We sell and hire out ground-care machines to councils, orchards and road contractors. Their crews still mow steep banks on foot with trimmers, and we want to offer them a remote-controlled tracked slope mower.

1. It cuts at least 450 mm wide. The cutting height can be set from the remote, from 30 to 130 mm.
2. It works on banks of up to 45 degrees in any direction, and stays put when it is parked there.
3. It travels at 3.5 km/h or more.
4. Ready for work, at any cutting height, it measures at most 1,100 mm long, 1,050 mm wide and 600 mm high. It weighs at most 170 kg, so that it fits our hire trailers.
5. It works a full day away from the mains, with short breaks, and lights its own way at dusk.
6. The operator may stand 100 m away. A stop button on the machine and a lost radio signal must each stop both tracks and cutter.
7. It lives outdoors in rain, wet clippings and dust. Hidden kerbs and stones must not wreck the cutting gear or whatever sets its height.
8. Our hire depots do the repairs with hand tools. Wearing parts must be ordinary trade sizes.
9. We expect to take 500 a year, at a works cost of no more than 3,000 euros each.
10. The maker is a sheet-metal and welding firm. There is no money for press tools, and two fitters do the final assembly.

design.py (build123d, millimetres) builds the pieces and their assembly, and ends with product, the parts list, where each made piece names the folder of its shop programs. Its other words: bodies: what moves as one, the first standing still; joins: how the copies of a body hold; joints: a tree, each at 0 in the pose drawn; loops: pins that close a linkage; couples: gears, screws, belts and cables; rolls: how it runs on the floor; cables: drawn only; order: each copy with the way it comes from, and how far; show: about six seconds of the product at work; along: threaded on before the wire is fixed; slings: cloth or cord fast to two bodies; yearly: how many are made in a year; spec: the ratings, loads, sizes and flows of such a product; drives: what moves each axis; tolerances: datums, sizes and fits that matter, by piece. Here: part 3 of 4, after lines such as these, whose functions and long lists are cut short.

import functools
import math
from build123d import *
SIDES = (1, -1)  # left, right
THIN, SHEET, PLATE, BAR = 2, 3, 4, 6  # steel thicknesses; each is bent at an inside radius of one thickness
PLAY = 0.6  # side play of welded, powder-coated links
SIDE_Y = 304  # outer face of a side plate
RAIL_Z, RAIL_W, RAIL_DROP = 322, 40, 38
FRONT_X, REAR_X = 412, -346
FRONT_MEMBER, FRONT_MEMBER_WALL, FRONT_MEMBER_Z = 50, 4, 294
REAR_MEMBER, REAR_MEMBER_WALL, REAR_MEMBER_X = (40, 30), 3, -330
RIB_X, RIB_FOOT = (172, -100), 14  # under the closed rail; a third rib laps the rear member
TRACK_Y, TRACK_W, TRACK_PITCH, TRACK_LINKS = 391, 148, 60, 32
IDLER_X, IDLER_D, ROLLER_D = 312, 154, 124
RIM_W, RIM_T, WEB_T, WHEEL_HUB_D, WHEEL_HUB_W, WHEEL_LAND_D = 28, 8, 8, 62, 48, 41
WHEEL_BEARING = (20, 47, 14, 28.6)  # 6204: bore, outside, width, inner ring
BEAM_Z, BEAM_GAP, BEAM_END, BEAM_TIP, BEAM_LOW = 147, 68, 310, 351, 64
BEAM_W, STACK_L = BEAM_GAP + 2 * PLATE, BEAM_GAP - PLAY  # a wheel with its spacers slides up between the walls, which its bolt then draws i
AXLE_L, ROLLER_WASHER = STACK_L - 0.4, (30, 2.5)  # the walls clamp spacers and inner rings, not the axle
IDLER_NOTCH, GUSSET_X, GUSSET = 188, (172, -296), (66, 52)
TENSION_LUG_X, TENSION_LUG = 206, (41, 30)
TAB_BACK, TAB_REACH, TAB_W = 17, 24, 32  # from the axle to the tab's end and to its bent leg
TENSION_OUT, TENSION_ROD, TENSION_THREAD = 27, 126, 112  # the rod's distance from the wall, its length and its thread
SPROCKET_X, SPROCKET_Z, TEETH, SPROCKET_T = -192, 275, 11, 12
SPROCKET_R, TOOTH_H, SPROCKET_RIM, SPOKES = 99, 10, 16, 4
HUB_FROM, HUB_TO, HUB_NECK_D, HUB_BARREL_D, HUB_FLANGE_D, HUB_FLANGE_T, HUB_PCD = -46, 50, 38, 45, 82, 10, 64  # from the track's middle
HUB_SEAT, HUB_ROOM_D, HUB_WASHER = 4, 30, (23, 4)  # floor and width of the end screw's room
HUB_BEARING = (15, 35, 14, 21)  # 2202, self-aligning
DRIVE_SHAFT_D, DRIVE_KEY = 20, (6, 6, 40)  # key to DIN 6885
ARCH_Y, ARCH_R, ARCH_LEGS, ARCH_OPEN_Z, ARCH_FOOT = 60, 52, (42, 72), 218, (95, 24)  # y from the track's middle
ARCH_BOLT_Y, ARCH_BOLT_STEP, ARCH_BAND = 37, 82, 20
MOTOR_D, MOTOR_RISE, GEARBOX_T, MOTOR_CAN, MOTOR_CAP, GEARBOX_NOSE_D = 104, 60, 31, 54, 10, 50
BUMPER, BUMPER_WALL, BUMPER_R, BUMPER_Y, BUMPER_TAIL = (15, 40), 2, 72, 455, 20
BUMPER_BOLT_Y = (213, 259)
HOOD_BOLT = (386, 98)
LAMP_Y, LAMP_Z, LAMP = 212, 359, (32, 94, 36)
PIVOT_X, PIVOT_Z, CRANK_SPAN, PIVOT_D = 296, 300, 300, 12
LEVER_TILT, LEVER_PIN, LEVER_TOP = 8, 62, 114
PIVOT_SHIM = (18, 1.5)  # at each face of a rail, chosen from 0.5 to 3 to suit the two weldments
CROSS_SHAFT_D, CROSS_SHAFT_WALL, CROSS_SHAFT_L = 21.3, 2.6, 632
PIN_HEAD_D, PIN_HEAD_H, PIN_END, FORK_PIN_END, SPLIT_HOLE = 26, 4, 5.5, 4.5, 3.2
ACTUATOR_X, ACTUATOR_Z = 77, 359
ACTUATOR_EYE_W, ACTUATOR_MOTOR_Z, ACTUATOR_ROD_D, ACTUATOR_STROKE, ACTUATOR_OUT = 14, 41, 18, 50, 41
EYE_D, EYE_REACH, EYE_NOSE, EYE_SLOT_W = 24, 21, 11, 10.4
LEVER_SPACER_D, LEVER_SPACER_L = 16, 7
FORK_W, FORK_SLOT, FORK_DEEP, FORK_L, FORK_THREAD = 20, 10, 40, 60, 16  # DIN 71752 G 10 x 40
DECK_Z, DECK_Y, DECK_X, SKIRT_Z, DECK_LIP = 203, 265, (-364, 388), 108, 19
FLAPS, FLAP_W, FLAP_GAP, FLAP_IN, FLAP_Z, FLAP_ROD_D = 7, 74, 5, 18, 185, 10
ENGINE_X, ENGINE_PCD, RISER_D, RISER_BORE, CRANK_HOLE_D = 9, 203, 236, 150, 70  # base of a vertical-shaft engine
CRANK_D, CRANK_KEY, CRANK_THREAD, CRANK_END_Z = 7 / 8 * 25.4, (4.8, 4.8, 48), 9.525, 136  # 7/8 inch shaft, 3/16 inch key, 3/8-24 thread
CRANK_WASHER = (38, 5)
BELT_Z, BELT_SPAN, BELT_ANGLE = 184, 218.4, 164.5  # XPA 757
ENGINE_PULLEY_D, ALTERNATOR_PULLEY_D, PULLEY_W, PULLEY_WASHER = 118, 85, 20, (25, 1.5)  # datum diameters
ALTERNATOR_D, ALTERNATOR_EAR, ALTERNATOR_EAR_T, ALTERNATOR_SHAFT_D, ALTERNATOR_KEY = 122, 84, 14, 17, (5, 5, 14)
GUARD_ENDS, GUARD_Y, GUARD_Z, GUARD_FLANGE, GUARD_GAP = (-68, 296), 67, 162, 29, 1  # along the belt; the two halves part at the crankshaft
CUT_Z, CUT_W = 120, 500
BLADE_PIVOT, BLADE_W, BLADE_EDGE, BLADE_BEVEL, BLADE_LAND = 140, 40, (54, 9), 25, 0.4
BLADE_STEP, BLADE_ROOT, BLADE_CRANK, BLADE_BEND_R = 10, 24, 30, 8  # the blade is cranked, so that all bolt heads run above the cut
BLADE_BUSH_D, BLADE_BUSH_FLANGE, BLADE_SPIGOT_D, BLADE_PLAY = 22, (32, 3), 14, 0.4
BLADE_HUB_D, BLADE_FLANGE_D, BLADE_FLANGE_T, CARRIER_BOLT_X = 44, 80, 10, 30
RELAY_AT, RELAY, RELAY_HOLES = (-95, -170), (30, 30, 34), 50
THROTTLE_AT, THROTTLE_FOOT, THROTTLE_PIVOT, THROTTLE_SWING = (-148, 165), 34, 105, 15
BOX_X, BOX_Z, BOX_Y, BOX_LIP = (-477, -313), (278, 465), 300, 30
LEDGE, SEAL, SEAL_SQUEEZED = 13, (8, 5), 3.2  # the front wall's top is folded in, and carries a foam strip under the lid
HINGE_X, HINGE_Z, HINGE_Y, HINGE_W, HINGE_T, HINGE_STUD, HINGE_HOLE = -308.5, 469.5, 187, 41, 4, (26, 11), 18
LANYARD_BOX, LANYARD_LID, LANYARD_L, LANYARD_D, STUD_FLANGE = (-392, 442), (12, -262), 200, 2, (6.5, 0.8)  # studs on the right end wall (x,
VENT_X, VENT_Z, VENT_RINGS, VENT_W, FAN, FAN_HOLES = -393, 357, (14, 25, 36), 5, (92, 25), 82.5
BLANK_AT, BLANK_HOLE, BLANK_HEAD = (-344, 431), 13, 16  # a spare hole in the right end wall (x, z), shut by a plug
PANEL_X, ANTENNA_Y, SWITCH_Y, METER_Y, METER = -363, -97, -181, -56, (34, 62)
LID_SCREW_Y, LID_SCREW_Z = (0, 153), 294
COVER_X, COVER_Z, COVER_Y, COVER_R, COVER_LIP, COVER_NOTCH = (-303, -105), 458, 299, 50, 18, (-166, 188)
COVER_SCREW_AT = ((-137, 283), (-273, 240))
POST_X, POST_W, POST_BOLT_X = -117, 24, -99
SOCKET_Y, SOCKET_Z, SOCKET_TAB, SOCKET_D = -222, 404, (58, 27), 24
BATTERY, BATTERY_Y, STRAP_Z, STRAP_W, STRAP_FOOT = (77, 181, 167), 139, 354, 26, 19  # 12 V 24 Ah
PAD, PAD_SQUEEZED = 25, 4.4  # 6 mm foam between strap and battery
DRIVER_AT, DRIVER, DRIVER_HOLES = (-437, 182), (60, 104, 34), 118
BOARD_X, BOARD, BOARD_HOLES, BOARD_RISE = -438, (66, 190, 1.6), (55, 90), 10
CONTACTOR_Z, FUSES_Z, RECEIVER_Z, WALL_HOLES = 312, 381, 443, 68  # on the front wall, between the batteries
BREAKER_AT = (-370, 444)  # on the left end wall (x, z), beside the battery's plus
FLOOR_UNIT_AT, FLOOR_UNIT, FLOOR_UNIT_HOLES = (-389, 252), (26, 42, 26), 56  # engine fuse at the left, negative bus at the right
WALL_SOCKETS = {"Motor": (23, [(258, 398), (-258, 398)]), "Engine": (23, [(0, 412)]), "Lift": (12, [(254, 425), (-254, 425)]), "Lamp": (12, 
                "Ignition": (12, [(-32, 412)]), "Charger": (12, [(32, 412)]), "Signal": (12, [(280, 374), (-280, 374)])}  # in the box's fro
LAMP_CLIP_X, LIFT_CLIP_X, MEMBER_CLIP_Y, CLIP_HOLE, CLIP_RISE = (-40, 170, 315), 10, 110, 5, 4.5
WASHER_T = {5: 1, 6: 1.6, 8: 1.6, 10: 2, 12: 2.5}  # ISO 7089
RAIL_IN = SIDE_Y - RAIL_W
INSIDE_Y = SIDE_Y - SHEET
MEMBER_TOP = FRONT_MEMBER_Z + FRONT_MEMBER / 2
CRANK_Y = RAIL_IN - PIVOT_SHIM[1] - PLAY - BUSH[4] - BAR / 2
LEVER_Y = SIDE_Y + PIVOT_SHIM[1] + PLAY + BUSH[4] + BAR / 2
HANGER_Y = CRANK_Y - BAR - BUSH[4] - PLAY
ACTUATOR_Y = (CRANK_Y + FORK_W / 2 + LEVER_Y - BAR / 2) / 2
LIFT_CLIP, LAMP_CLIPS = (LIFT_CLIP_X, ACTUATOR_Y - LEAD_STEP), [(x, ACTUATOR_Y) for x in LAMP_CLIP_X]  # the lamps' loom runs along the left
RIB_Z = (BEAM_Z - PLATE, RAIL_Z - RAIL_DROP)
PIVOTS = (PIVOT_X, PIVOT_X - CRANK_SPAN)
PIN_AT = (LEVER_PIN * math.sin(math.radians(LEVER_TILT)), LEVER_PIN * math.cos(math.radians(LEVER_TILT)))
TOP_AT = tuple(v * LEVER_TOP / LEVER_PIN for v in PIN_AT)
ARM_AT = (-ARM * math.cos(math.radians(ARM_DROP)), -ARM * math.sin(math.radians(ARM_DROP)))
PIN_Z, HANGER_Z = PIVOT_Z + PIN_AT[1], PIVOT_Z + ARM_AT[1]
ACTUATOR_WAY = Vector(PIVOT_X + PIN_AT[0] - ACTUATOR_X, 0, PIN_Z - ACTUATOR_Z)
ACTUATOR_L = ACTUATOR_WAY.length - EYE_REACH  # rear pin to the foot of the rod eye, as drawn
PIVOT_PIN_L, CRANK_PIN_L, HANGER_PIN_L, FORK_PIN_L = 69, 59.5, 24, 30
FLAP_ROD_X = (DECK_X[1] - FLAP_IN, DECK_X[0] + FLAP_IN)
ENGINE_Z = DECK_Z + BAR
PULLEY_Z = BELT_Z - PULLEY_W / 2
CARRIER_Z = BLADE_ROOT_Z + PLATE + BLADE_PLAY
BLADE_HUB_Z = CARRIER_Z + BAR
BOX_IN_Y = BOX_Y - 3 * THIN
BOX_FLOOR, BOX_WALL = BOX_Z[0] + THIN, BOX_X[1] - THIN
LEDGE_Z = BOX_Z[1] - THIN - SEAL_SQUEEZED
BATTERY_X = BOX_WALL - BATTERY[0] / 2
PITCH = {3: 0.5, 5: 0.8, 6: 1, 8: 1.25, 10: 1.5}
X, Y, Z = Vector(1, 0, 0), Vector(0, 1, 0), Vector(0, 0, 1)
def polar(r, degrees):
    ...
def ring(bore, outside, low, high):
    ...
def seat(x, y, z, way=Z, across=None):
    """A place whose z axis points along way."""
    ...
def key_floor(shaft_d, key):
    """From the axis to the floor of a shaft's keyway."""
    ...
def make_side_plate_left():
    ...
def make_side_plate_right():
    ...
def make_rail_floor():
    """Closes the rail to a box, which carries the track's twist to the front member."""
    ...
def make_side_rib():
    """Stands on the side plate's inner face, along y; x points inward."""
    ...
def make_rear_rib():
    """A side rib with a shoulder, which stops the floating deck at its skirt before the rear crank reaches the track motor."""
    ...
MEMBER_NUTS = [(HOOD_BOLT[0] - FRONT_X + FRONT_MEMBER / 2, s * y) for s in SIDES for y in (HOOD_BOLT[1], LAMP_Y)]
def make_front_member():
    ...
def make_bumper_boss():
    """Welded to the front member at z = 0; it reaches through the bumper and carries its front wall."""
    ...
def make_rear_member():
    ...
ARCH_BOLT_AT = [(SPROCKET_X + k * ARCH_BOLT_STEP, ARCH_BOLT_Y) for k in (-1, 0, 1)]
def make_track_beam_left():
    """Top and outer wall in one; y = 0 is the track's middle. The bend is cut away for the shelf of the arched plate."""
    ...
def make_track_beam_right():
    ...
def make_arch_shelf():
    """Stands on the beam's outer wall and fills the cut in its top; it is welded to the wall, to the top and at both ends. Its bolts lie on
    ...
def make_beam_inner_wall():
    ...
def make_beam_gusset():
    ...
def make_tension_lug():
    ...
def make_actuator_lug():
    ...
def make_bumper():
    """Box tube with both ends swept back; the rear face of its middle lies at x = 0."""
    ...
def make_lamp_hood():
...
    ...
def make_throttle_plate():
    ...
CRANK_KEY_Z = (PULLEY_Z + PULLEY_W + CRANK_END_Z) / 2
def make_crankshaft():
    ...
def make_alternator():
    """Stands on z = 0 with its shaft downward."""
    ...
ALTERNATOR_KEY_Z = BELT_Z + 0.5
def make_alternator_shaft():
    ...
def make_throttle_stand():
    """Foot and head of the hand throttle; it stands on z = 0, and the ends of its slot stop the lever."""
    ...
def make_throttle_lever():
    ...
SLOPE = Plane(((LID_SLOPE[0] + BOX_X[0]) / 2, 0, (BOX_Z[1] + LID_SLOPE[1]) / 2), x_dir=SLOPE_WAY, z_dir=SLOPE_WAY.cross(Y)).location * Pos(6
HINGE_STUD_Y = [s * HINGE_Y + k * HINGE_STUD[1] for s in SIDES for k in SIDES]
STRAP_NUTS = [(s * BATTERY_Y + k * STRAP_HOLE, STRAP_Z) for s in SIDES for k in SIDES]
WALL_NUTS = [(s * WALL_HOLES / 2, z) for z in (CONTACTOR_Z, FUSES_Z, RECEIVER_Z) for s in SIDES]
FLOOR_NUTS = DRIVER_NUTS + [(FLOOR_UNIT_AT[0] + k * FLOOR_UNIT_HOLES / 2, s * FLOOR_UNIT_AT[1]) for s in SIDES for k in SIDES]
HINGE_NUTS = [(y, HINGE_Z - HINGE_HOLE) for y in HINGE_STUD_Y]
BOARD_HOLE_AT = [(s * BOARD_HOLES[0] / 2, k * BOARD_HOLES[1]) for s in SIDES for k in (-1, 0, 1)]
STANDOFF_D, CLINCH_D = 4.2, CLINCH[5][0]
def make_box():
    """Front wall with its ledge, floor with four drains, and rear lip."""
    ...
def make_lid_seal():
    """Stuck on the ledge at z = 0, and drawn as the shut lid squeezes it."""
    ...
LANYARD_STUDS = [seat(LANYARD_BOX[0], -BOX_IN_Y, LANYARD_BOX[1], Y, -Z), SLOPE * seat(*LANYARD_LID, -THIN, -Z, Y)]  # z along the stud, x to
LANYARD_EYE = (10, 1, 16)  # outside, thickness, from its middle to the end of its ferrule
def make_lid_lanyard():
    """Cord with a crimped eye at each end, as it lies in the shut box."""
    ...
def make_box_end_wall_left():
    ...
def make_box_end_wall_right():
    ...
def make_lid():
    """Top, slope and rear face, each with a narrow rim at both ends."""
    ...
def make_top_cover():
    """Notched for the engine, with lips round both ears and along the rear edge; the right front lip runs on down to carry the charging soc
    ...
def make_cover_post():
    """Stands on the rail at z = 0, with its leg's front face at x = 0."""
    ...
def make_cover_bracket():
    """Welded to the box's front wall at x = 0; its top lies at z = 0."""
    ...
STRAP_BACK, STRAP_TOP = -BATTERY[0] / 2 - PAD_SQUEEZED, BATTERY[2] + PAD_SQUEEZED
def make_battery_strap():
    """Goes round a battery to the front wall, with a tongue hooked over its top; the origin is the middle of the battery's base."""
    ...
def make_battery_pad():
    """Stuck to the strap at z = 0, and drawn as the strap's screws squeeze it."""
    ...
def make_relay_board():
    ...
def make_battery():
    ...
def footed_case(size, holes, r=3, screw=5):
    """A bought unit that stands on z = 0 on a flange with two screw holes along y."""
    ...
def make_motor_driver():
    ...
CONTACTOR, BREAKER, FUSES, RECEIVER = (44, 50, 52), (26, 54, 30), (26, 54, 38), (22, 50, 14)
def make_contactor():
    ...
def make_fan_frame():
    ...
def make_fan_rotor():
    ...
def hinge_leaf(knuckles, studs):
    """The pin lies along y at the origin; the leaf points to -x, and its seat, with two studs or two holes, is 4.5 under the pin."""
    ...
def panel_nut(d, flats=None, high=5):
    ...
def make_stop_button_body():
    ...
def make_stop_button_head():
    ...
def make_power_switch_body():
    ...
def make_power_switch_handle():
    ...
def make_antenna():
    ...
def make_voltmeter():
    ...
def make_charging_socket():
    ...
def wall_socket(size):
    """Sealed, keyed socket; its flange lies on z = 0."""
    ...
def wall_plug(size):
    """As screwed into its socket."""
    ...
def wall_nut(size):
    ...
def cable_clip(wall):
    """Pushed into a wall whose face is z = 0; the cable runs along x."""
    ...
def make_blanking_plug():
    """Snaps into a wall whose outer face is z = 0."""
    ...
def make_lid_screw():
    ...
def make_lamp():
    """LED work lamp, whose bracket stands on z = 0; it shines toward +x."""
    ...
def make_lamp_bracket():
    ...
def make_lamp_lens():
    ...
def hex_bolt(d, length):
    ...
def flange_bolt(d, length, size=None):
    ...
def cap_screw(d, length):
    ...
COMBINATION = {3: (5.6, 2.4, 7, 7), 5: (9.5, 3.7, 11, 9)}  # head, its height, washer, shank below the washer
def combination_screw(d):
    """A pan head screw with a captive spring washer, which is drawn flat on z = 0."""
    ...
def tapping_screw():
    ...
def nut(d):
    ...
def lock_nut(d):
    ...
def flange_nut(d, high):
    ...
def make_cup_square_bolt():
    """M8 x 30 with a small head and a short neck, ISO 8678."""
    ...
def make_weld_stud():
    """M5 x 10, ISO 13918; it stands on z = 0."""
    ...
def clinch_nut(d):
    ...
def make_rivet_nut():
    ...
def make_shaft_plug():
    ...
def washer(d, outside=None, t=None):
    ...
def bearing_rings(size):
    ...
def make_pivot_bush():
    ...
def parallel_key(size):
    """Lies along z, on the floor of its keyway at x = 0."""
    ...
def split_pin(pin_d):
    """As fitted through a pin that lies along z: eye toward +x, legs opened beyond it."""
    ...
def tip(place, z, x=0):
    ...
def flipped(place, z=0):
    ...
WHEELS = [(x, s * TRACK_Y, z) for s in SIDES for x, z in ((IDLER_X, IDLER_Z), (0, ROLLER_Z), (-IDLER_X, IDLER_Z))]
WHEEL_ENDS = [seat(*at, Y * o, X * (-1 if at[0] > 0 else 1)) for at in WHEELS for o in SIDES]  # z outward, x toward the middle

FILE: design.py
STACKS = [seat(x, y + math.copysign(PLAY / 2, y), z, Y) for x, y, z in WHEELS]  # each lies against its beam's outer wall
STACK_ENDS = [seat(*at.position, Y * o) for at in STACKS for o in SIDES]
AXLE_ENDS = [tip(end, BEAM_W / 2 + (PLATE if end.position.X else ROLLER_WASHER[1])) for end in WHEEL_ENDS]
TABS = [tip(end, BEAM_W / 2) for end in WHEEL_ENDS if end.position.X]
RODS = [tab * seat(TAB_REACH, 0, TENSION_OUT, X) for tab in TABS]
LUG_ON_ROD = IDLER_X - TAB_REACH - TENSION_LUG_X
GEARMOTORS = [seat(SPROCKET_X, s * INSIDE_Y, SPROCKET_Z, Y * s, Z) for s in SIDES]
HUBS = [tip(at, TRACK_Y - INSIDE_Y) for at in GEARMOTORS]
ARCH_BOLTS = [Pos(x, s * (TRACK_Y + y), ARCH_Z + PLATE) for s in SIDES for x, y in ARCH_BOLT_AT]
SHELVES = [Pos(SPROCKET_X, s * (TRACK_Y + ARCH_BOLT_Y), BEAM_Z) * Rot(0, 0, 90 - 90 * s) for s in SIDES]
LEVER_PINS = [seat(PIVOT_X + PIN_AT[0], 0, PIN_Z, Y * s) for s in SIDES]  # this and the next four: on the centre plane, z outward
FORK_PINS = [Pos(-CRANK_SPAN, 0, 0) * at for at in LEVER_PINS]
FRONT_PIVOTS, REAR_PIVOTS = ([seat(x, 0, PIVOT_Z, Y * s) for s in SIDES] for x in PIVOTS)
HANGER_PINS = [seat(x + ARM_AT[0], 0, HANGER_Z, Y * s) for x in PIVOTS for s in SIDES]
LUG_PINS = [seat(ACTUATOR_X, s * ACTUATOR_Y, ACTUATOR_Z, Y * s) for s in SIDES]
EYE_PINS = [Pos(ACTUATOR_WAY.normalized() * ACTUATOR_L) * at for at in LUG_PINS]
ACTUATORS = [seat(ACTUATOR_X, s * ACTUATOR_Y, ACTUATOR_Z, ACTUATOR_WAY.cross(Y), ACTUATOR_WAY) for s in SIDES]
LUG_OUT = ACTUATOR_EYE_W / 2 + PLAY + PLATE
CRANK_IN, CRANK_OUT, FORK_IN, FORK_OUT = CRANK_Y - BAR / 2, CRANK_Y + BAR / 2, CRANK_Y - FORK_W / 2, CRANK_Y + FORK_W / 2
LEVER_IN, LEVER_OUT = LEVER_Y - BAR / 2, LEVER_Y + BAR / 2
TIE_RODS = [seat(PIVOT_X + PIN_AT[0] - CRANK_SPAN / 2, s * CRANK_Y, PIN_Z, X) for s in SIDES]
ENGINE = Pos(ENGINE_X, 0, ENGINE_Z)
CUTTER, ALTERNATOR = Pos(ENGINE_X, 0, 0), BELT_LINE * Pos(BELT_SPAN, 0, 0)
BLADES = [CUTTER * Pos(0, s * BLADE_PIVOT, CUT_Z) * Rot(0, 0, 90 * s) for s in SIDES]
FLAP_PITCH = FLAP_W + 0.5
FANS = [seat(VENT_X, s * BOX_IN_Y, VENT_Z, Y * -s) for s in SIDES]
BLOWING = [flipped(FANS[0], FAN[1]), FANS[1]]  # air comes in at the left and leaves at the right
WALL_PLUGS = {name: [seat(BOX_X[1], y, z, X) for y, z in places] for name, (_, places) in WALL_SOCKETS.items()}
FLOOR_UNITS = [Pos(FLOOR_UNIT_AT[0], s * FLOOR_UNIT_AT[1], BOX_FLOOR) * Rot(0, 0, 90) for s in SIDES]
ALTERNATOR_EARS = [ALTERNATOR * Pos(0, s * ALTERNATOR_EAR, DECK_Z) for s in SIDES]
FLAP_ROD_ENDS = [seat(x, s * DECK_Y, FLAP_Z, Y * s) for x in FLAP_ROD_X for s in SIDES]
BATTERIES = [Pos(BATTERY_X, s * BATTERY_Y, BOX_FLOOR) for s in SIDES]
STRAP_PADS = [*[seat(STRAP_BACK, s * (BATTERY[1] / 2 - PAD), STRAP_Z - BOX_FLOOR, X) for s in SIDES],
              *[seat(0, s * (BATTERY[1] / 2 + PAD_SQUEEZED), STRAP_Z - BOX_FLOOR, Y * -s) for s in SIDES], seat(PAD / 2 + 3 - BATTERY[0] / 2, 0, STRAP_TOP, -Z)]
ON_WALL = lambda y, z, out=0: seat(BOX_WALL - out, y, z, -X, Z)
ON_END_WALL = seat(BREAKER_AT[0], BOX_IN_Y, BREAKER_AT[1], -Y, Z)
BREAKER_STUDS = [ON_END_WALL * Pos(0, s * WALL_HOLES / 2) for s in SIDES]
STOP_BUTTON, POWER_SWITCH, ANTENNA = Pos(PANEL_X, 0, BOX_Z[1]), SLOPE * Pos(0, SWITCH_Y, 0), Pos(PANEL_X, ANTENNA_Y, BOX_Z[1])
SOCKET = seat(COVER_X[1], SOCKET_Y, SOCKET_Z, X, Z)
LAMPS = [Pos(HOOD_BOLT[0], s * LAMP_Y, MEMBER_TOP) for s in SIDES]
ENGINE_PARTS = ["Engine block", "Engine shroud", "Oil filler", "Valve cover", "Muffler guard", "Air cleaner", "Throttle plate", "Crankshaft"]
GEARMOTOR_PARTS = ["Gearbox", "Track motor", "Drive shaft"]
ACTUATOR_PARTS = ["Actuator housing", "Actuator barrel", "Actuator motor", "Actuator rod"]

PLACES = {
    "Side plate left": [Pos(0, SIDE_Y, 0)], "Side plate right": [Pos(0, -SIDE_Y, 0)],
    "Front member": [Pos(FRONT_X - FRONT_MEMBER / 2, 0, FRONT_MEMBER_Z)],
    "Rear member": [Pos(REAR_MEMBER_X, 0, BOX_Z[0] - REAR_MEMBER[1] / 2)],
    "Rail floor": [Pos(0, s * (SIDE_Y - RAIL_W / 2), RIB_Z[1]) for s in SIDES],
    "Side rib": [seat(x, s * INSIDE_Y, RIB_Z[0], X * -s, Y * -s) for s in SIDES for x in RIB_X],
    "Rear rib": [seat(REAR_MEMBER_X + (REAR_MEMBER[0] + PLATE) / 2, s * INSIDE_Y, RIB_Z[0], X * -s, Y * -s) for s in SIDES],
    "Rail nut": [flipped(Pos(POST_BOLT_X, s * COVER_SCREW_AT[0][1]), RAIL_Z - SHEET) for s in SIDES],
    "Cable clip": [Pos(x, y, RAIL_Z) for x, y in (*LAMP_CLIPS, LIFT_CLIP, (LIFT_CLIP_X, -LIFT_CLIP[1]))],
    "Member clip": [seat(FRONT_X - FRONT_MEMBER, s * MEMBER_CLIP_Y, FRONT_MEMBER_Z, -X) for s in SIDES],
    "Track beam left": [Pos(0, TRACK_Y, 0)], "Track beam right": [Pos(0, -TRACK_Y, 0)],
    "Beam inner wall": [Pos(0, s * (TRACK_Y - (BEAM_W - PLATE) / 2), 0) for s in SIDES],
    "Arch shelf": SHELVES, "Arch shim": SHELVES,
    "Beam gusset": [seat(x, s * SIDE_Y, BEAM_Z, X * s, Y * s) for s in SIDES for x in GUSSET_X],
    "Tension lug": [tab * seat(IDLER_X - TENSION_LUG_X, 0, 0, X) for tab in TABS],
    "Actuator lug": [seat(ACTUATOR_X, s * ACTUATOR_Y + k * (LUG_OUT - PLATE / 2), RAIL_Z, -Y) for s in SIDES for k in SIDES],
    "Bumper": [Pos(FRONT_X, 0, FRONT_MEMBER_Z)],
    "Bumper boss": [seat(FRONT_X, s * y, FRONT_MEMBER_Z, X) for s in SIDES for y in BUMPER_BOLT_Y],
    "Rivet nut": [Pos(FRONT_X - FRONT_MEMBER / 2 + x, y, MEMBER_TOP) for x, y in MEMBER_NUTS],
    "Bumper bolt": [seat(FRONT_X + BUMPER[0], s * y, FRONT_MEMBER_Z, X) for s in SIDES for y in BUMPER_BOLT_Y],
    "Lamp hood": [Pos(0, 0, MEMBER_TOP)],
    "Hood bolt": [Pos(HOOD_BOLT[0], s * HOOD_BOLT[1], MEMBER_TOP + THIN) for s in SIDES],
    "Lamp": LAMPS, "Lamp lens": LAMPS, "Lamp bracket": LAMPS, "Lamp bolt": [tip(at, THIN) for at in LAMPS],
    "Lamp screw": [at * seat(0, k * (LAMP[1] / 2 + THIN), LAMP_Z - MEMBER_TOP, Y * k) for at in LAMPS for k in SIDES],

    "Idler": [seat(*at, Y) for at in WHEELS if at[0]], "Roller": [seat(*at, Y) for at in WHEELS if not at[0]],

    "Axle": STACKS, "Bearing spacer": [tip(at, -BEARING_SPACER_L / 2) for at in STACKS],
    "Wheel bearing inner": [tip(end, BEARING_SPACER_L / 2) for end in STACK_ENDS],
    "Wheel bearing outer": [tip(end, BEARING_SPACER_L / 2) for end in STACK_ENDS],
    "Axle spacer": [tip(end, WHEEL_HUB_W / 2) for end in STACK_ENDS],
    "Axle washer": [tip(end, BEAM_W / 2) for end in WHEEL_ENDS if not end.position.X],
    "Axle bolt": [at for at in AXLE_ENDS if abs(at.position.Y) > TRACK_Y], "Axle nut": [at for at in AXLE_ENDS if abs(at.position.Y) < TRACK_Y],
    "Tension tab": TABS, "Tension rod": RODS,
    "Tension nut": [flipped(rod, LUG_ON_ROD - BAR / 2) for rod in RODS],
    "Tension lock nut": [tip(rod, LUG_ON_ROD + BAR / 2) for rod in RODS],
    **dict.fromkeys(GEARMOTOR_PARTS, GEARMOTORS),
    "Motor end cap": [tip(at, 0, MOTOR_RISE) for at in GEARMOTORS],
    "Gearbox bolt": [at * Pos(x, y, SHEET) for at in GEARMOTORS for x, y in GEARBOX_TAPS],
    "Drive key": [tip(at, DRIVE_KEY_Z, key_floor(DRIVE_SHAFT_D, DRIVE_KEY)) for at in GEARMOTORS],
    "Sprocket hub": HUBS, "Sprocket": HUBS,
    "Sprocket screw, thread lock": [at * Pos(polar(HUB_PCD / 2, k * 360 / SPOKES) + Z * SPROCKET_T / 2) for at in HUBS for k in range(SPOKES)],
    "Hub washer": [tip(at, HUB_SEAT) for at in HUBS],
    "Hub screw, thread lock": [tip(at, HUB_SEAT + HUB_WASHER[1]) for at in HUBS],
    "Hub bearing inner": [tip(at, HUB_TO - HUB_BEARING[2]) for at in HUBS],
    "Hub bearing outer": [tip(at, HUB_TO - HUB_BEARING[2]) for at in HUBS],
    "Arch plate": [Pos(SPROCKET_X, s * (TRACK_Y + ARCH_Y), ARCH_Z) * Rot(0, 0, 90 - 90 * s) for s in SIDES],
    "Arch band": [seat(SPROCKET_X, s * (TRACK_Y + ARCH_Y - PLATE - ARCH_BAND / 2), SPROCKET_Z, -Y) for s in SIDES],
    "Arch stub": [flipped(at, ARCH_Y - PLATE) for at in HUBS],
    "Arch bolt": ARCH_BOLTS,
    "Track": [Pos(0, s * TRACK_Y, 0) for s in SIDES],

    "Cross shaft": [seat(PIVOT_X + TOP_AT[0], 0, PIVOT_Z + TOP_AT[1], Y)],
    "Shaft plug": [seat(PIVOT_X + TOP_AT[0], s * CROSS_SHAFT_L / 2, PIVOT_Z + TOP_AT[1], Y * s) for s in SIDES],
    "Lift lever": [Pos(PIVOT_X, s * LEVER_Y, PIVOT_Z) * Rot(0, LEVER_TILT, 0) for s in SIDES],
    "Front crank": [Pos(PIVOTS[0], s * CRANK_Y, PIVOT_Z) for s in SIDES],
    "Rear crank": [Pos(PIVOTS[1], s * CRANK_Y, PIVOT_Z) for s in SIDES],
    "Lever bush": [flipped(at, LEVER_IN) for at in FRONT_PIVOTS],
    "Crank bush": [tip(at, CRANK_OUT) for at in FRONT_PIVOTS + REAR_PIVOTS],
    "Arm bush": [flipped(at, CRANK_IN) for at in HANGER_PINS],
    "Pivot pin": [tip(at, LEVER_OUT + PLAY / 2) for at in FRONT_PIVOTS],
    "Pivot shim": [*[tip(at, SIDE_Y) for at in FRONT_PIVOTS], *[flipped(at, RAIL_IN) for at in FRONT_PIVOTS + REAR_PIVOTS]],
    "Crank pin": [tip(at, SIDE_Y) for at in REAR_PIVOTS],
    "Pivot washer": [flipped(at, CRANK_IN - PLAY / 2) for at in FRONT_PIVOTS + REAR_PIVOTS],
    "Pivot split pin": [*[tip(at, LEVER_OUT + PLAY / 2 - PIVOT_PIN_L + PIN_END) for at in FRONT_PIVOTS], *[tip(at, SIDE_Y - CRANK_PIN_L + PIN_END) for at in REAR_PIVOTS]],
    "Hanger pin": [tip(at, CRANK_OUT + PLAY / 2) for at in HANGER_PINS],
    "Hanger washer": [flipped(at, HANGER_Y - BAR / 2) for at in HANGER_PINS],
    "Hanger split pin": [tip(at, CRANK_OUT + PLAY / 2 - HANGER_PIN_L + PIN_END) for at in HANGER_PINS],
    "Tie rod": TIE_RODS,
    "Fork": [rod * seat(0, 0, e * CRANK_SPAN / 2, X, Z * -e) for rod in TIE_RODS for e in SIDES],
    "Fork nut": [rod * seat(0, 0, e * (CRANK_SPAN / 2 - FORK_L), Z * -e) for rod in TIE_RODS for e in SIDES],
    "Fork pin": [tip(at, FORK_OUT) for at in FORK_PINS],
    "Fork washer": [flipped(at, FORK_IN) for at in FORK_PINS],
    "Fork split pin": [tip(at, FORK_OUT - FORK_PIN_L + FORK_PIN_END) for at in FORK_PINS],
    **dict.fromkeys(ACTUATOR_PARTS, ACTUATORS),
    "Rod eye": [at * seat(ACTUATOR_L + EYE_REACH, 0, 0, X, -Z) for at in ACTUATORS],
    "Eye bolt": [flipped(at, -EYE_D / 2) for at in EYE_PINS], "Eye nut": [tip(at, EYE_D / 2) for at in EYE_PINS],
    "Lug bolt": [flipped(at, -LUG_OUT) for at in LUG_PINS], "Lug nut": [tip(at, LUG_OUT) for at in LUG_PINS],
    "Lever spacer": [tip(at, y) for at in LEVER_PINS for y in (LEVER_IN - LEVER_SPACER_L, FORK_OUT + PLAY / 2)],
    "Lever bolt": [tip(at, LEVER_OUT) for at in LEVER_PINS], "Lever washer": [flipped(at, FORK_IN - PLAY / 2) for at in LEVER_PINS],
    "Lever nut": [flipped(at, FORK_IN - PLAY / 2 - WASHER_T[10]) for at in LEVER_PINS],

    "Deck": [Pos(0, 0, DECK_Z)], "Engine riser": [tip(CUTTER, DECK_Z)],
    "Deck hanger": [seat(x + ARM_AT[0], s * HANGER_Y, DECK_Z, -Y) for x in PIVOTS for s in SIDES],
    "Flap": [Pos(x, (k - FLAPS // 2) * FLAP_PITCH, FLAP_Z) for x in FLAP_ROD_X for k in range(FLAPS)],
    "Flap tube": [seat(x, (k - FLAPS // 2) * FLAP_PITCH, FLAP_Z, Y) for x in FLAP_ROD_X for k in range(FLAPS)],
    "Flap rod": [seat(x, 0, FLAP_Z, Y) for x in FLAP_ROD_X],
    "Flap washer": FLAP_ROD_ENDS,
    "Flap nut": [tip(at, WASHER_T[10]) for at in FLAP_ROD_ENDS],  # lock nuts, run up only until they touch, so that the flaps stay free
    **dict.fromkeys(ENGINE_PARTS, [ENGINE]),
    "Fuel cap": [ENGINE * Pos(*FILLER_AT, FILLER_TOP)],
    "Starter grip": [ENGINE * Pos(GRIP_AT)],
    "Dipstick": [ENGINE * Pos(*DIPSTICK_AT, DIPSTICK_Z)],
    "Engine bolt": [flipped(CUTTER * Pos(at), DECK_Z - SHEET) for at in ENGINE_BOLT_AT],
    "Crank key": [tip(CUTTER, CRANK_KEY_Z, key_floor(CRANK_D, CRANK_KEY))],
    "Engine pulley": [tip(CUTTER, PULLEY_Z)], "Blade hub": [tip(CUTTER, BLADE_HUB_Z)], "Blade carrier": [tip(CUTTER, CARRIER_Z)],
    "Carrier bolt": [flipped(CUTTER * Pos(0, s * CARRIER_BOLT_X, 0), CARRIER_Z) for s in SIDES],
    "Crank washer": [flipped(CUTTER, CARRIER_Z)], "Crank bolt": [flipped(CUTTER, CARRIER_Z - CRANK_WASHER[1])],
    "Swing blade": BLADES, "Blade bush": [tip(at, BLADE_STEP) for at in BLADES],
    "Blade bolt": [flipped(at, BLADE_STEP - BLADE_BUSH_FLANGE[1]) for at in BLADES], "Blade nut": [tip(at, BLADE_HUB_Z - CUT_Z) for at in BLADES],
    "Alternator": [tip(ALTERNATOR, DECK_Z)], "Alternator shaft": [tip(ALTERNATOR, DECK_Z)],
    "Alternator bolt": [flipped(at, -SHEET) for at in ALTERNATOR_EARS], "Alternator nut": [tip(at, ALTERNATOR_EAR_T) for at in ALTERNATOR_EARS],
    "Alternator key": [tip(ALTERNATOR, ALTERNATOR_KEY_Z, key_floor(ALTERNATOR_SHAFT_D, ALTERNATOR_KEY))],
    "Alternator pulley": [tip(ALTERNATOR, PULLEY_Z)],
    "Pulley washer": [flipped(ALTERNATOR, PULLEY_Z)], "Pulley bolt": [flipped(ALTERNATOR, PULLEY_Z - PULLEY_WASHER[1])],
    "Belt": [tip(BELT_LINE, BELT_Z)], "Belt guard": [tip(BELT_LINE, GUARD_Z)], "Pulley guard": [tip(BELT_LINE, GUARD_Z)],
    "Guard bolt": [flipped(BELT_LINE * Pos(*at), DECK_Z - SHEET - THIN) for at in GUARD_BOLT_AT],
    "Throttle stand": [Pos(*THROTTLE_AT, DECK_Z)], "Throttle lever": [Pos(*THROTTLE_AT, DECK_Z + THROTTLE_PIVOT)], "Throttle bolt": [Pos(*at, DECK_Z + 3) for at in THROTTLE_BOLT_AT],
    "Ignition relay": [Pos(*RELAY_AT, DECK_Z)], "Relay bolt": [Pos(*at, DECK_Z + 3) for at in RELAY_BOLT_AT],
    "Deck nut": [Pos(*at, DECK_Z) if at in GUARD_NUTS else flipped(Pos(*at), DECK_Z - SHEET) for at in DECK_NUTS],

    "Box": [Pos()], "Lid": [Pos()], "Box end wall left": [Pos(0, BOX_IN_Y + THIN / 2, 0)], "Box end wall right": [Pos(0, -BOX_IN_Y - THIN / 2, 0)],
    "Blanking plug": [seat(BLANK_AT[0], -BOX_IN_Y - THIN, BLANK_AT[1], -Y)],
    "Cover bracket": [Pos(BOX_X[1], s * COVER_SCREW_AT[1][1], COVER_Z - THIN) for s in SIDES],
    "Cover post": [Pos(POST_X, s * COVER_SCREW_AT[0][1], RAIL_Z) for s in SIDES],
    "Post bolt": [Pos(POST_BOLT_X, s * COVER_SCREW_AT[0][1], RAIL_Z + SHEET) for s in SIDES],
    "Top cover": [Pos(0, 0, COVER_Z)], "Cover bolt": [Pos(x, s * y, COVER_Z) for s in SIDES for x, y in COVER_SCREW_AT],
    "Post nut": [flipped(Pos(COVER_SCREW_AT[0][0], s * COVER_SCREW_AT[0][1]), COVER_Z - THIN - SHEET) for s in SIDES],
    "Bracket nut": [flipped(Pos(COVER_SCREW_AT[1][0], s * COVER_SCREW_AT[1][1]), COVER_Z - THIN - SHEET) for s in SIDES],
    "Charging socket": [SOCKET], "Socket nut": [SOCKET],
    **{f"{name} {part}": places for name, places in WALL_PLUGS.items() for part in ("socket", "plug")},
    "Power socket nut": [at for name, places in WALL_PLUGS.items() for at in places if WALL_SOCKETS[name][0] > 12],
    "Small socket nut": [at for name, places in WALL_PLUGS.items() for at in places if WALL_SOCKETS[name][0] == 12],
    "Lid seal": [Pos(BOX_X[1] - LEDGE + SEAL[0] / 2 + 0.5, 0, LEDGE_Z)],
    "Lid lanyard": [Pos()], "Lanyard stud": LANYARD_STUDS, "Lanyard nut": [tip(at, STUD_FLANGE[1] + LANYARD_EYE[1]) for at in LANYARD_STUDS],
    "Battery": BATTERIES, "Battery strap": BATTERIES,
    "Battery pad": [at * pad for at in BATTERIES for pad in STRAP_PADS],
    "Strap screw": [ON_WALL(*at, THIN) for at in STRAP_NUTS],
    "Motor driver": [Pos(DRIVER_AT[0], s * DRIVER_AT[1], BOX_FLOOR) for s in SIDES],
    "Engine fuse": FLOOR_UNITS[:1], "Negative bus": FLOOR_UNITS[1:],
    "Floor screw": [Pos(*at, BOX_FLOOR + 3) for at in FLOOR_NUTS],
    "Contactor": [ON_WALL(0, CONTACTOR_Z)], "Fuse box": [ON_WALL(0, FUSES_Z)], "Receiver": [ON_WALL(0, RECEIVER_Z)],
    "Breaker": [ON_END_WALL], "Breaker stud": BREAKER_STUDS, "Breaker nut": [tip(at, 3) for at in BREAKER_STUDS],
    "Wall screw": [ON_WALL(*at, 3) for at in WALL_NUTS],
    "Clinch nut": [*[seat(BOX_X[1], y, z, X) for y, z in WALL_NUTS + STRAP_NUTS], *[ON_WALL(*at) for at in HINGE_NUTS], *[flipped(Pos(*at), BOX_Z[0]) for at in FLOOR_NUTS],
                   *[seat(BOX_X[0] + 2 * THIN, y, LID_SCREW_Z, X) for y in LID_SCREW_Y]],
    "Standoff": [Pos(BOARD_X + x, y, BOX_Z[0]) for x, y in BOARD_HOLE_AT],
    "Relay board": [Pos(BOARD_X, 0, BOX_Z[0] + BOARD_RISE)],
    "Board screw": [Pos(BOARD_X + x, y, BOX_Z[0] + BOARD_RISE + BOARD[2]) for x, y in BOARD_HOLE_AT],
    "Fan frame": BLOWING, "Fan rotor": BLOWING,
    "Fan screw": [flipped(at * Pos(u * FAN_HOLES / 2, v * FAN_HOLES / 2), -THIN) for at in FANS for u in SIDES for v in SIDES],
    "Hinge lid leaf": [Pos(HINGE_X, s * HINGE_Y, HINGE_Z) for s in SIDES],
    "Hinge box leaf": [seat(HINGE_X, s * HINGE_Y, HINGE_Z, X, Z) for s in SIDES],
    "Hinge nut": [flipped(Pos(HINGE_X - HINGE_STUD[0], y), BOX_Z[1] - THIN) for y in HINGE_STUD_Y],
    "Hinge screw": [seat(BOX_X[1] + HINGE_T, y, z, X) for y, z in HINGE_NUTS],
    "Lid screw": [seat(BOX_X[0], y, LID_SCREW_Z, -X) for y in LID_SCREW_Y],
    "Stop button body": [STOP_BUTTON], "Stop button head": [STOP_BUTTON],
    "Power switch body": [POWER_SWITCH], "Power switch handle": [POWER_SWITCH],
    "Panel nut": [STOP_BUTTON, POWER_SWITCH],
    "Antenna": [ANTENNA], "Antenna nut": [ANTENNA], "Voltmeter": [SLOPE * Pos(0, METER_Y, 0)],
}


def placed(piece, name):
    return [at * piece for at in PLACES[name]]


if __name__ == "__main__":
    assembly = Compound(children=[
        *placed(make_side_plate_left(), "Side plate left"),  # Side plate left
        *placed(make_side_plate_right(), "Side plate right"),  # Side plate right
        *placed(make_front_member(), "Front member"),  # Front member
        *placed(make_rear_member(), "Rear member"),  # Rear member
        *placed(make_rail_floor(), "Rail floor"),  # Rail floor
        *placed(make_side_rib(), "Side rib"),  # Side rib
        *placed(make_rear_rib(), "Rear rib"),  # Rear rib
        *placed(clinch_nut(6), "Rail nut"),  # Rail nut
        *placed(cable_clip(SHEET), "Cable clip"),  # Cable clip
        *placed(cable_clip(FRONT_MEMBER_WALL), "Member clip"),  # Member clip
        *placed(make_track_beam_left(), "Track beam left"),  # Track beam left
        *placed(make_track_beam_right(), "Track beam right"),  # Track beam right
        *placed(make_beam_inner_wall(), "Beam inner wall"),  # Beam inner wall
        *placed(make_arch_shelf(), "Arch shelf"),  # Arch shelf
        *placed(make_beam_gusset(), "Beam gusset"),  # Beam gusset
        *placed(make_tension_lug(), "Tension lug"),  # Tension lug
        *placed(make_actuator_lug(), "Actuator lug"),  # Actuator lug
        *placed(make_bumper(), "Bumper"),  # Bumper
        *placed(make_bumper_boss(), "Bumper boss"),  # Bumper boss
        *placed(flange_bolt(10, 16), "Bumper bolt"),  # Bumper bolt
        *placed(make_rivet_nut(), "Rivet nut"),  # Rivet nut
        *placed(make_lamp_hood(), "Lamp hood"),  # Lamp hood
        *placed(flange_bolt(8, 25), "Hood bolt"),  # Hood bolt
        *placed(make_lamp(), "Lamp"),  # Lamp
        *placed(make_lamp_lens(), "Lamp lens"),  # Lamp lens
        *placed(make_lamp_bracket(), "Lamp bracket"),  # Lamp bracket
        *placed(flange_bolt(8, 25), "Lamp bolt"),  # Lamp bolt
        *placed(combination_screw(5), "Lamp screw"),  # Lamp screw
        *placed(make_idler(), "Idler"),  # Idler
        *placed(make_roller(), "Roller"),  # Roller
        *placed(make_axle(), "Axle"),  # Axle
        *placed(make_bearing_spacer(), "Bearing spacer"),  # Bearing spacer
        *placed(bearing_rings(WHEEL_BEARING)[0], "Wheel bearing inner"),  # Wheel bearing inner
        *placed(bearing_rings(WHEEL_BEARING)[1], "Wheel bearing outer"),  # Wheel bearing outer
        *placed(make_axle_spacer(), "Axle spacer"),  # Axle spacer
        *placed(washer(10, *ROLLER_WASHER), "Axle washer"),  # Axle washer
        *placed(hex_bolt(10, 100), "Axle bolt"),  # Axle bolt
        *placed(lock_nut(10), "Axle nut"),  # Axle nut
        *placed(make_tension_tab(), "Tension tab"),  # Tension tab
        *placed(make_tension_rod(), "Tension rod"),  # Tension rod
        *placed(nut(10), "Tension nut"),  # Tension nut
        *placed(nut(10), "Tension lock nut"),  # Tension lock nut
        *placed(make_gearbox(), "Gearbox"),  # Gearbox
        *placed(make_track_motor(), "Track motor"),  # Track motor
        *placed(make_drive_shaft(), "Drive shaft"),  # Drive shaft
        *placed(make_motor_end_cap(), "Motor end cap"),  # Motor end cap
        *placed(flange_bolt(8, 16), "Gearbox bolt"),  # Gearbox bolt
        *placed(parallel_key(DRIVE_KEY), "Drive key"),  # Drive key
        *placed(make_sprocket_hub(), "Sprocket hub"),  # Sprocket hub
        *placed(make_sprocket(), "Sprocket"),  # Sprocket
        *placed(cap_screw(8, 20), "Sprocket screw, thread lock"),  # Sprocket screw, thread lock
        *placed(washer(8, *HUB_WASHER), "Hub washer"),  # Hub washer
        *placed(cap_screw(8, 20), "Hub screw, thread lock"),  # Hub screw, thread lock
        *placed(bearing_rings(HUB_BEARING)[0], "Hub bearing inner"),  # Hub bearing inner
        *placed(bearing_rings(HUB_BEARING)[1], "Hub bearing outer"),  # Hub bearing outer
        *placed(make_arch_plate(), "Arch plate"),  # Arch plate
        *placed(make_arch_stub(), "Arch stub"),  # Arch stub
        *placed(make_arch_band(), "Arch band"),  # Arch band
        *placed(make_arch_shim(), "Arch shim"),  # Arch shim
        *placed(flange_bolt(8, 16), "Arch bolt"),  # Arch bolt
        *placed(make_track(), "Track"),  # Track
        *placed(make_cross_shaft(), "Cross shaft"),  # Cross shaft
        *placed(make_shaft_plug(), "Shaft plug"),  # Shaft plug
        *placed(make_lift_lever(), "Lift lever"),  # Lift lever
        *placed(make_front_crank(), "Front crank"),  # Front crank
        *placed(make_rear_crank(), "Rear crank"),  # Rear crank
        *placed(make_pivot_bush(), "Lever bush"),  # Lever bush
        *placed(make_pivot_bush(), "Crank bush"),  # Crank bush
        *placed(make_pivot_bush(), "Arm bush"),  # Arm bush
        *placed(make_pivot_pin(), "Pivot pin"),  # Pivot pin
        *placed(make_crank_pin(), "Crank pin"),  # Crank pin
        *placed(ring(PIVOT_D + 0.1, PIVOT_SHIM[0], 0, PIVOT_SHIM[1]), "Pivot shim"),  # Pivot shim
        *placed(washer(12), "Pivot washer"),  # Pivot washer
        *placed(split_pin(PIVOT_D), "Pivot split pin"),  # Pivot split pin
        *placed(headed_pin(PIVOT_D, HANGER_PIN_L, 20), "Hanger pin"),  # Hanger pin
        *placed(washer(12), "Hanger washer"),  # Hanger washer
        *placed(split_pin(PIVOT_D), "Hanger split pin"),  # Hanger split pin
        *placed(make_tie_rod(), "Tie rod"),  # Tie rod
        *placed(make_fork(), "Fork"),  # Fork
        *placed(nut(10), "Fork nut"),  # Fork nut
        *placed(headed_pin(10, FORK_PIN_L, 18, FORK_PIN_END), "Fork pin"),  # Fork pin
        *placed(washer(10), "Fork washer"),  # Fork washer
        *placed(split_pin(10), "Fork split pin"),  # Fork split pin
        *placed(make_actuator_housing(), "Actuator housing"),  # Actuator housing
        *placed(make_actuator_barrel(), "Actuator barrel"),  # Actuator barrel
        *placed(make_actuator_motor(), "Actuator motor"),  # Actuator motor
        *placed(make_actuator_rod(), "Actuator rod"),  # Actuator rod
        *placed(make_rod_eye(), "Rod eye"),  # Rod eye
        *placed(hex_bolt(6, 35), "Eye bolt"),  # Eye bolt
        *placed(lock_nut(6), "Eye nut"),  # Eye nut
        *placed(hex_bolt(8, 40), "Lug bolt"),  # Lug bolt
        *placed(lock_nut(8), "Lug nut"),  # Lug nut
        *placed(make_lever_spacer(), "Lever spacer"),  # Lever spacer
        *placed(hex_bolt(10, 90), "Lever bolt"),  # Lever bolt
        *placed(washer(10), "Lever washer"),  # Lever washer
        *placed(lock_nut(10), "Lever nut"),  # Lever nut
        *placed(make_deck(), "Deck"),  # Deck
        *placed(make_engine_riser(), "Engine riser"),  # Engine riser
        *placed(make_deck_hanger(), "Deck hanger"),  # Deck hanger
        *placed(make_flap_tube(), "Flap tube"),  # Flap tube
        *placed(make_flap(), "Flap"),  # Flap
        *placed(make_flap_rod(), "Flap rod"),  # Flap rod
        *placed(washer(10), "Flap washer"),  # Flap washer
        *placed(lock_nut(10), "Flap nut"),  # Flap nut
        *placed(make_engine_block(), "Engine block"),  # Engine block
        *placed(make_engine_shroud(), "Engine shroud"),  # Engine shroud
        *placed(make_oil_filler(), "Oil filler"),  # Oil filler
        *placed(make_valve_cover(), "Valve cover"),  # Valve cover
        *placed(make_muffler_guard(), "Muffler guard"),  # Muffler guard
        *placed(make_air_cleaner(), "Air cleaner"),  # Air cleaner
        *placed(make_throttle_plate(), "Throttle plate"),  # Throttle plate
        *placed(make_crankshaft(), "Crankshaft"),  # Crankshaft
        *placed(make_fuel_cap(), "Fuel cap"),  # Fuel cap
        *placed(make_starter_grip(), "Starter grip"),  # Starter grip
        *placed(make_dipstick(), "Dipstick"),  # Dipstick
        *placed(flange_bolt(8, 20), "Engine bolt"),  # Engine bolt
        *placed(parallel_key(CRANK_KEY), "Crank key"),  # Crank key
        *placed(make_engine_pulley(), "Engine pulley"),  # Engine pulley
        *placed(make_blade_hub(), "Blade hub"),  # Blade hub
        *placed(make_blade_carrier(), "Blade carrier"),  # Blade carrier
        *placed(flange_bolt(8, 16), "Carrier bolt"),  # Carrier bolt
        *placed(washer(10, *CRANK_WASHER), "Crank washer"),  # Crank washer
        *placed(flange_bolt(CRANK_THREAD, 32, 10), "Crank bolt"),  # Crank bolt
        *placed(make_swing_blade(), "Swing blade"),  # Swing blade
        *placed(make_blade_bush(), "Blade bush"),  # Blade bush
        *placed(hex_bolt(10, 30), "Blade bolt"),  # Blade bolt
        *placed(flange_nut(10, 11.4), "Blade nut"),  # Blade nut
        *placed(make_alternator(), "Alternator"),  # Alternator
        *placed(make_alternator_shaft(), "Alternator shaft"),  # Alternator shaft
        *placed(make_cup_square_bolt(), "Alternator bolt"),  # Alternator bolt
        *placed(flange_nut(8, 8), "Alternator nut"),  # Alternator nut
        *placed(parallel_key(ALTERNATOR_KEY), "Alternator key"),  # Alternator key
        *placed(make_alternator_pulley(), "Alternator pulley"),  # Alternator pulley
        *placed(washer(6, *PULLEY_WASHER), "Pulley washer"),  # Pulley washer
        *placed(flange_bolt(6, 12), "Pulley bolt"),  # Pulley bolt
        *placed(make_belt(), "Belt"),  # Belt
        *placed(make_belt_guard(), "Belt guard"),  # Belt guard
        *placed(make_pulley_guard(), "Pulley guard"),  # Pulley guard
        *placed(flange_bolt(6, 10), "Guard bolt"),  # Guard bolt
        *placed(make_throttle_stand(), "Throttle stand"),  # Throttle stand
        *placed(make_throttle_lever(), "Throttle lever"),  # Throttle lever
        *placed(flange_bolt(6, 12), "Throttle bolt"),  # Throttle bolt
        *placed(footed_case(RELAY, RELAY_HOLES, screw=6), "Ignition relay"),  # Ignition relay
        *placed(flange_bolt(6, 12), "Relay bolt"),  # Relay bolt
        *placed(clinch_nut(6), "Deck nut"),  # Deck nut
        *placed(make_box(), "Box"),  # Box
        *placed(make_lid(), "Lid"),  # Lid
        *placed(make_lid_seal(), "Lid seal"),  # Lid seal

        *placed(make_lid_lanyard(), "Lid lanyard"),  # Lid lanyard
        *placed(make_weld_stud(), "Lanyard stud"),  # Lanyard stud
        *placed(lock_nut(5), "Lanyard nut"),  # Lanyard nut
        *placed(make_box_end_wall_left(), "Box end wall left"),  # Box end wall left
        *placed(make_box_end_wall_right(), "Box end wall right"),  # Box end wall right
        *placed(make_blanking_plug(), "Blanking plug"),  # Blanking plug
        *placed(make_cover_bracket(), "Cover bracket"),  # Cover bracket
        *placed(make_cover_post(), "Cover post"),  # Cover post
        *placed(flange_bolt(6, 12), "Post bolt"),  # Post bolt
        *placed(make_top_cover(), "Top cover"),  # Top cover
        *placed(flange_bolt(6, 12), "Cover bolt"),  # Cover bolt
        *placed(clinch_nut(6), "Post nut"),  # Post nut
        *placed(clinch_nut(6), "Bracket nut"),  # Bracket nut
        *placed(make_charging_socket(), "Charging socket"),  # Charging socket
        *placed(panel_nut(SOCKET_D), "Socket nut"),  # Socket nut
        *placed(wall_socket(23), "Motor socket"),  # Motor socket
        *placed(wall_plug(23), "Motor plug"),  # Motor plug
        *placed(wall_socket(23), "Engine socket"),  # Engine socket
        *placed(wall_plug(23), "Engine plug"),  # Engine plug
        *placed(wall_socket(12), "Lift socket"),  # Lift socket
        *placed(wall_plug(12), "Lift plug"),  # Lift plug
        *placed(wall_socket(12), "Lamp socket"),  # Lamp socket
        *placed(wall_plug(12), "Lamp plug"),  # Lamp plug
        *placed(wall_socket(12), "Ignition socket"),  # Ignition socket
        *placed(wall_plug(12), "Ignition plug"),  # Ignition plug
        *placed(wall_socket(12), "Charger socket"),  # Charger socket
        *placed(wall_plug(12), "Charger plug"),  # Charger plug
        *placed(wall_socket(12), "Signal socket"),  # Signal socket
        *placed(wall_plug(12), "Signal plug"),  # Signal plug
        *placed(wall_nut(23), "Power socket nut"),  # Power socket nut
        *placed(wall_nut(12), "Small socket nut"),  # Small socket nut
        *placed(make_battery(), "Battery"),  # Battery
        *placed(make_battery_strap(), "Battery strap"),  # Battery strap
        *placed(make_battery_pad(), "Battery pad"),  # Battery pad
        *placed(combination_screw(5), "Strap screw"),  # Strap screw
        *placed(make_motor_driver(), "Motor driver"),  # Motor driver
        *placed(footed_case(FLOOR_UNIT, FLOOR_UNIT_HOLES), "Engine fuse"),  # Engine fuse
        *placed(footed_case(FLOOR_UNIT, FLOOR_UNIT_HOLES), "Negative bus"),  # Negative bus
        *placed(combination_screw(5), "Floor screw"),  # Floor screw
        *placed(make_contactor(), "Contactor"),  # Contactor
        *placed(footed_case(BREAKER, WALL_HOLES, screw=6), "Breaker"),  # Breaker
        *placed(make_weld_stud(), "Breaker stud"),  # Breaker stud
        *placed(lock_nut(5), "Breaker nut"),  # Breaker nut
        *placed(footed_case(FUSES, WALL_HOLES), "Fuse box"),  # Fuse box
        *placed(footed_case(RECEIVER, WALL_HOLES), "Receiver"),  # Receiver
        *placed(combination_screw(5), "Wall screw"),  # Wall screw
        *placed(clinch_nut(5), "Clinch nut"),  # Clinch nut
        *placed(ring(3, STANDOFF_D, 0, BOARD_RISE), "Standoff"),  # Standoff
        *placed(make_relay_board(), "Relay board"),  # Relay board
        *placed(combination_screw(3), "Board screw"),  # Board screw
        *placed(make_fan_frame(), "Fan frame"),  # Fan frame
        *placed(make_fan_rotor(), "Fan rotor"),  # Fan rotor
        *placed(tapping_screw(), "Fan screw"),  # Fan screw
        *placed(hinge_leaf((-1, 1), studs=True), "Hinge lid leaf"),  # Hinge lid leaf
        *placed(hinge_leaf((-2, 0, 2), studs=False), "Hinge box leaf"),  # Hinge box leaf
        *placed(lock_nut(5), "Hinge nut"),  # Hinge nut
        *placed(combination_screw(5), "Hinge screw"),  # Hinge screw
        *placed(make_lid_screw(), "Lid screw"),  # Lid screw
        *placed(make_stop_button_body(), "Stop button body"),  # Stop button body
        *placed(make_stop_button_head(), "Stop button head"),  # Stop button head
        *placed(make_power_switch_body(), "Power switch body"),  # Power switch body
        *placed(make_power_switch_handle(), "Power switch handle"),  # Power switch handle
        *placed(panel_nut(22), "Panel nut"),  # Panel nut
        *placed(make_antenna(), "Antenna"),  # Antenna
        *placed(panel_nut(12), "Antenna nut"),  # Antenna nut
        *placed(make_voltmeter(), "Voltmeter"),  # Voltmeter
    ])


# ---------------------------------------------------------------- the product

BLUE, BLACK, YELLOW_ZINC, ZINC, S235 = "#2440c0 paint", "black paint", "#c9a648 zinc steel", "zinc steel", "mild steel S235"


def thread(d, start, end, male, pitch=None):
    return {"male": male, "d": d, "pitch": pitch or PITCH[d], "from": list(start), "to": list(end)}


def tapped(d, places, deep, way=Z):
    return [thread(d, Vector(at), Vector(at) - way * deep, False) for at in places]


def both_ends(d, half, long, male):
    return [thread(d, (0, 0, e * half), (0, 0, e * (half - long)), male) for e in SIDES]


def made(finish, *pieces, material=S235):
    return {name: {"folder": name.lower().replace(" ", "_"), "material": material, "finish": finish} for name in pieces}


def bought(name, *pieces, **facts):
    return {piece: {"bought": name, **facts} for piece in pieces}


def unit(name, **parts):
    """The parts of one bought unit: material, finish, grams."""
    return {piece.replace("_", " "): {"bought": name, "material": material, "finish": finish, "grams": grams} for piece, (material, finish, grams) in parts.items()}


def flange_bolts(d, length, grams, *pieces, finish=ZINC):
    return bought(f"serrated hex flange bolt M{d} x {length}, class 8.8, zinc plated, DIN 6921", *pieces, material="steel, class 8.8", finish=finish, grams=grams, threads=[thread(d, (0, 0, -2 * PITCH[d]), (0, 0, -length), True)])


def combination_screws(d, grams, *pieces):
    length = COMBINATION[d][3]
    return bought(f"pan head screw M{d} x {length + 1} with captive spring washer, zinc plated", *pieces, material="steel", finish=ZINC, grams=grams, threads=[thread(d, (0, 0, -0.5), (0, 0, -length), True)])


def pivot_bolt(d, length, grams, piece, finish=ZINC):
    """What it carries lies on its plain shank."""
    return bought(f"hex bolt DIN 931 M{d} x {length}, part thread, class 8.8, zinc plated", piece, material="steel, class 8.8", finish=finish, grams=grams, threads=[thread(d, (0, 0, 2 * d + 6 - length), (0, 0, -length), True)])


def steel_part(name, grams, *pieces):
    return bought(name, *pieces, material="steel", finish=ZINC, grams=grams)


def connector(name, kind, grams):
    """A socket in the box's wall and its plug; no plug fits a socket of another kind."""
    return {**bought(f"keyed panel socket {kind}, IP67", f"{name} socket", material="zinc", finish="chrome", grams=grams),
            **bought(f"keyed cable plug {kind}, IP67", f"{name} plug", material="PA6", finish=PLASTIC, grams=grams)}


ALU, PLASTIC = "aluminium A380", "black plastic"
PIECES = {
    **made(BLUE, "Side plate left", "Side plate right", "Front member", "Rear member", "Rail floor", "Side rib", "Rear rib", "Bumper boss", "Track beam left", "Track beam right", "Beam inner wall", "Arch shelf", "Beam gusset", "Tension lug", "Actuator lug",
           "Lamp hood", "Box", "Box end wall left", "Box end wall right", "Lid", "Cover bracket", "Top cover"),
    **made(BLACK, "Bumper", "Arch plate", "Arch stub", "Arch band", "Cross shaft", "Lift lever", "Front crank", "Rear crank", "Deck", "Engine riser", "Deck hanger", "Flap", "Flap tube", "Belt guard", "Pulley guard", "Cover post"),
    **made(ZINC, "Blade carrier", material="structural steel S355"),
    **made(BLACK, "Idler", "Roller", material="cast iron"),
    **made(BLACK, "Sprocket", material="steel C45"),
    **made(YELLOW_ZINC, "Tension tab", "Tension rod"),
    **made(ZINC, "Tie rod", "Arch shim", "Bearing spacer", "Axle spacer", "Lever spacer", "Rod eye", "Battery strap", "Engine pulley", "Alternator pulley"),
    **made(ZINC, "Pivot pin", "Crank pin", "Blade hub", "Flap rod", material="steel C45"),
    **made("blackened steel", "Sprocket hub", "Axle", "Blade bush", material="steel C45"),
    **made("blackened steel", "Swing blade", material="alloy steel 42CrMo4"),
    **made("green", "Relay board", material="FR4"),

    **bought("rubber track 148 x 60 x 32, an endless toothed belt with steel cores and cords", "Track", material="rubber", finish="#26272a rubber", grams=8500, flexible=True),
    **unit("petrol engine RV225, vertical shaft 22.2, 4.5 kW, with 24 V starter motor, recoil start and tank",
           Engine_block=(ALU, "#2c2c2e paint", 9000), Engine_shroud=("PP", PLASTIC, 2100), Oil_filler=("PP", PLASTIC, 60), Valve_cover=("steel", ZINC, 200), Muffler_guard=("steel", BLACK, 1300),
           Air_cleaner=("PP", PLASTIC, 500), Throttle_plate=("steel", ZINC, 90), Fuel_cap=("PP", PLASTIC, 50), Starter_grip=("PP", PLASTIC, 25), Dipstick=("PP", "#f07818 plastic", 25), Crankshaft=("steel", "steel", 400)),
    **unit("brushless gear motor 24 V 750 W, 1.6 N m at 4500 rpm, offset gearbox 45:1, with Hall sensors and a 3 N m spring brake",
           Gearbox=(ALU, BLACK, 2000), Track_motor=("steel", BLACK, 2300), Motor_end_cap=(ALU, "aluminium", 200), Drive_shaft=("steel", "steel", 350)),
    **unit("electric linear actuator 24 V, 1500 N, 6 mm/s, stroke 50, self-locking screw, end switches, IP66",
           Actuator_housing=(ALU, "#b4b0a6 paint", 260), Actuator_barrel=("aluminium 6063-T6", "aluminium", 150), Actuator_motor=("steel", "#b4b0a6 paint", 480), Actuator_rod=("stainless steel 304", "chrome", 130)),
    **unit("alternator 28 V 55 A with regulator, self-exciting", Alternator=(ALU, "aluminium", 4200), Alternator_shaft=("steel", "steel", 200)),
    **unit("axial fan 92 x 92 x 25 with brushless motor, 24 V 3 W", Fan_frame=("PBT-GF30", PLASTIC, 45), Fan_rotor=("PBT-GF30", PLASTIC, 50)),
    **unit("die-cast hinge 41 x 74, with M5 studs on one leaf", Hinge_lid_leaf=("zinc", BLACK, 45), Hinge_box_leaf=("zinc", BLACK, 45)),
    **unit("emergency stop button 22 mm, 38 mm head, twist release, 2 NC, 24 V 10 A, IP65", Stop_button_body=("PA6", "#f0d020 plastic", 18), Stop_button_head=("PA6", "#d82828 plastic", 12)),
    **unit("selector switch 22 mm, two positions, 24 V 10 A, IP65", Power_switch_body=("zinc", "chrome", 35), Power_switch_handle=("PA6", PLASTIC, 7)),
    **unit("LED work lamp 24 V 18 W, IP67", Lamp=(ALU, BLACK, 190), Lamp_lens=("PC", "clear", 12)),
    **bought("U-bracket for a work lamp, 94 wide", "Lamp bracket", material="steel", finish=BLACK, grams=62),
    **unit("hand throttle with friction lever and Bowden cable", Throttle_stand=("steel", BLACK, 240), Throttle_lever=("steel", BLACK, 45)),
    **bought("sealed lead battery 12 V 24 Ah, 181 x 77 x 167", "Battery", material="lead battery", finish="#303236 plastic", grams=6500),
    **bought("brushless motor driver 24 V 60 A, potted, with an enable input that also feeds its brake output", "Motor driver", material="aluminium 6063-T6", finish="aluminium", grams=300),
    **bought("main contactor 24 V 150 A, sealed", "Contactor", material="PA6-GF30", finish=PLASTIC, grams=280),
    **bought("circuit breaker 24 V 135 A, manual reset, IP67", "Breaker", material="PA6-GF30", finish=PLASTIC, grams=80),
    **bought("bolt-down fuse 32 V 80 A in a covered holder", "Engine fuse", material="PA6-GF30", finish=PLASTIC, grams=45),
    **bought("bus bar 150 A with two M8 studs, four M4 screws and a cover", "Negative bus", material="PA6-GF30", finish=PLASTIC, grams=70),
    **bought("sealed changeover relay 24 V 20 A, with mounting foot and plug, IP67", "Ignition relay", material="PA6-GF30", finish=PLASTIC, grams=50),
    **bought("sealed fuse and relay box 24 V, with blade fuses 15 A, 10 A and 3 A and a 20 A relay", "Fuse box", material="PA6-GF30", finish=PLASTIC, grams=80),
    **bought("radio receiver 2.4 GHz, 8 channels, 5 V, with fail-safe", "Receiver", material="ABS", finish=PLASTIC, grams=22),
    **bought("puck antenna 2.4 GHz, M12 stud", "Antenna", material="ABS", finish=PLASTIC, grams=35),
    **bought("panel voltmeter 24 V, snap-in", "Voltmeter", material="ABS", finish="#70747a plastic", grams=30),
    **bought("charging socket 24 V 10 A with cap, M24", "Charging socket", material="PA6", finish="#e8c020 plastic", grams=28),
    **bought("panel nut M22 x 1", "Panel nut", material="PA6", finish=PLASTIC, grams=2),
    **bought("panel nut M24 x 1", "Socket nut", material="PA6", finish=PLASTIC, grams=2),
    **steel_part("panel nut M12 x 1", 6, "Antenna nut"),
    **connector("Motor", "M23 power, coding 1, six contacts of 30 A, two to a phase", 55), **connector("Signal", "M12, A-coded, 8 pins, 2 A", 16),
    **connector("Engine", "M23 power, coding 2, six contacts of 30 A on 4 mm2 tails, three to a pole", 55),
    **connector("Lift", "M12, T-coded, 12 A", 16), **connector("Lamp", "M12, A-coded, 4 A", 16), **connector("Ignition", "M12, B-coded, 4 A", 16), **connector("Charger", "M12, L-coded, 16 A", 16),
    **steel_part("panel nut M25 x 1.5", 9, "Power socket nut"), **steel_part("panel nut M16 x 1.5", 3.5, "Small socket nut"),
    **bought("push-in cable clip for 6 mm, hole 5, panel 3", "Cable clip", material="PA6", finish=PLASTIC, grams=0.3),
    **bought("push-in cable clip for 6 mm, hole 5, panel 4", "Member clip", material="PA6", finish=PLASTIC, grams=0.3),
    **bought(f"self-adhesive EPDM foam strip {SEAL[0]} x {SEAL[1]}, closed cells", "Lid seal", material="foam", finish="black rubber", grams=3),
    **bought(f"lanyard of braided aramid cord {LANYARD_D} mm, {LANYARD_L} between its M5 eyes", "Lid lanyard", material="cord", finish="black fabric", grams=3, flexible=True),
    **steel_part("weld stud M5 x 10, ISO 13918 PT, steel 4.8, copper plated", 1.7, "Lanyard stud", "Breaker stud"),
    **bought("self-adhesive EPDM foam pad 25 x 25 x 6", "Battery pad", material="foam", finish="black rubber", grams=0.5),
    **bought("ribbed end plug for half-inch pipe", "Shaft plug", material="LDPE", finish=PLASTIC, grams=2),
    **bought("snap-in blanking plug, hole 13, panel 2", "Blanking plug", material="LDPE", finish=PLASTIC, grams=0.5),
    **bought("star knob screw M5 x 8, steel stud", "Lid screw", material="PA6", finish=PLASTIC, grams=6),
    **bought("cogged narrow V-belt XPA 757, 12.7 x 10", "Belt", material="rubber", finish="black rubber", grams=85, flexible=True),
    **bought("fork end DIN 71752 G 10 x 40, M10", "Fork", material="steel", finish=YELLOW_ZINC, grams=108),
    **bought("flanged composite bush 12 x 14 x 7, flange 20", "Lever bush", "Crank bush", "Arm bush", material="steel", finish="steel", grams=3.35),
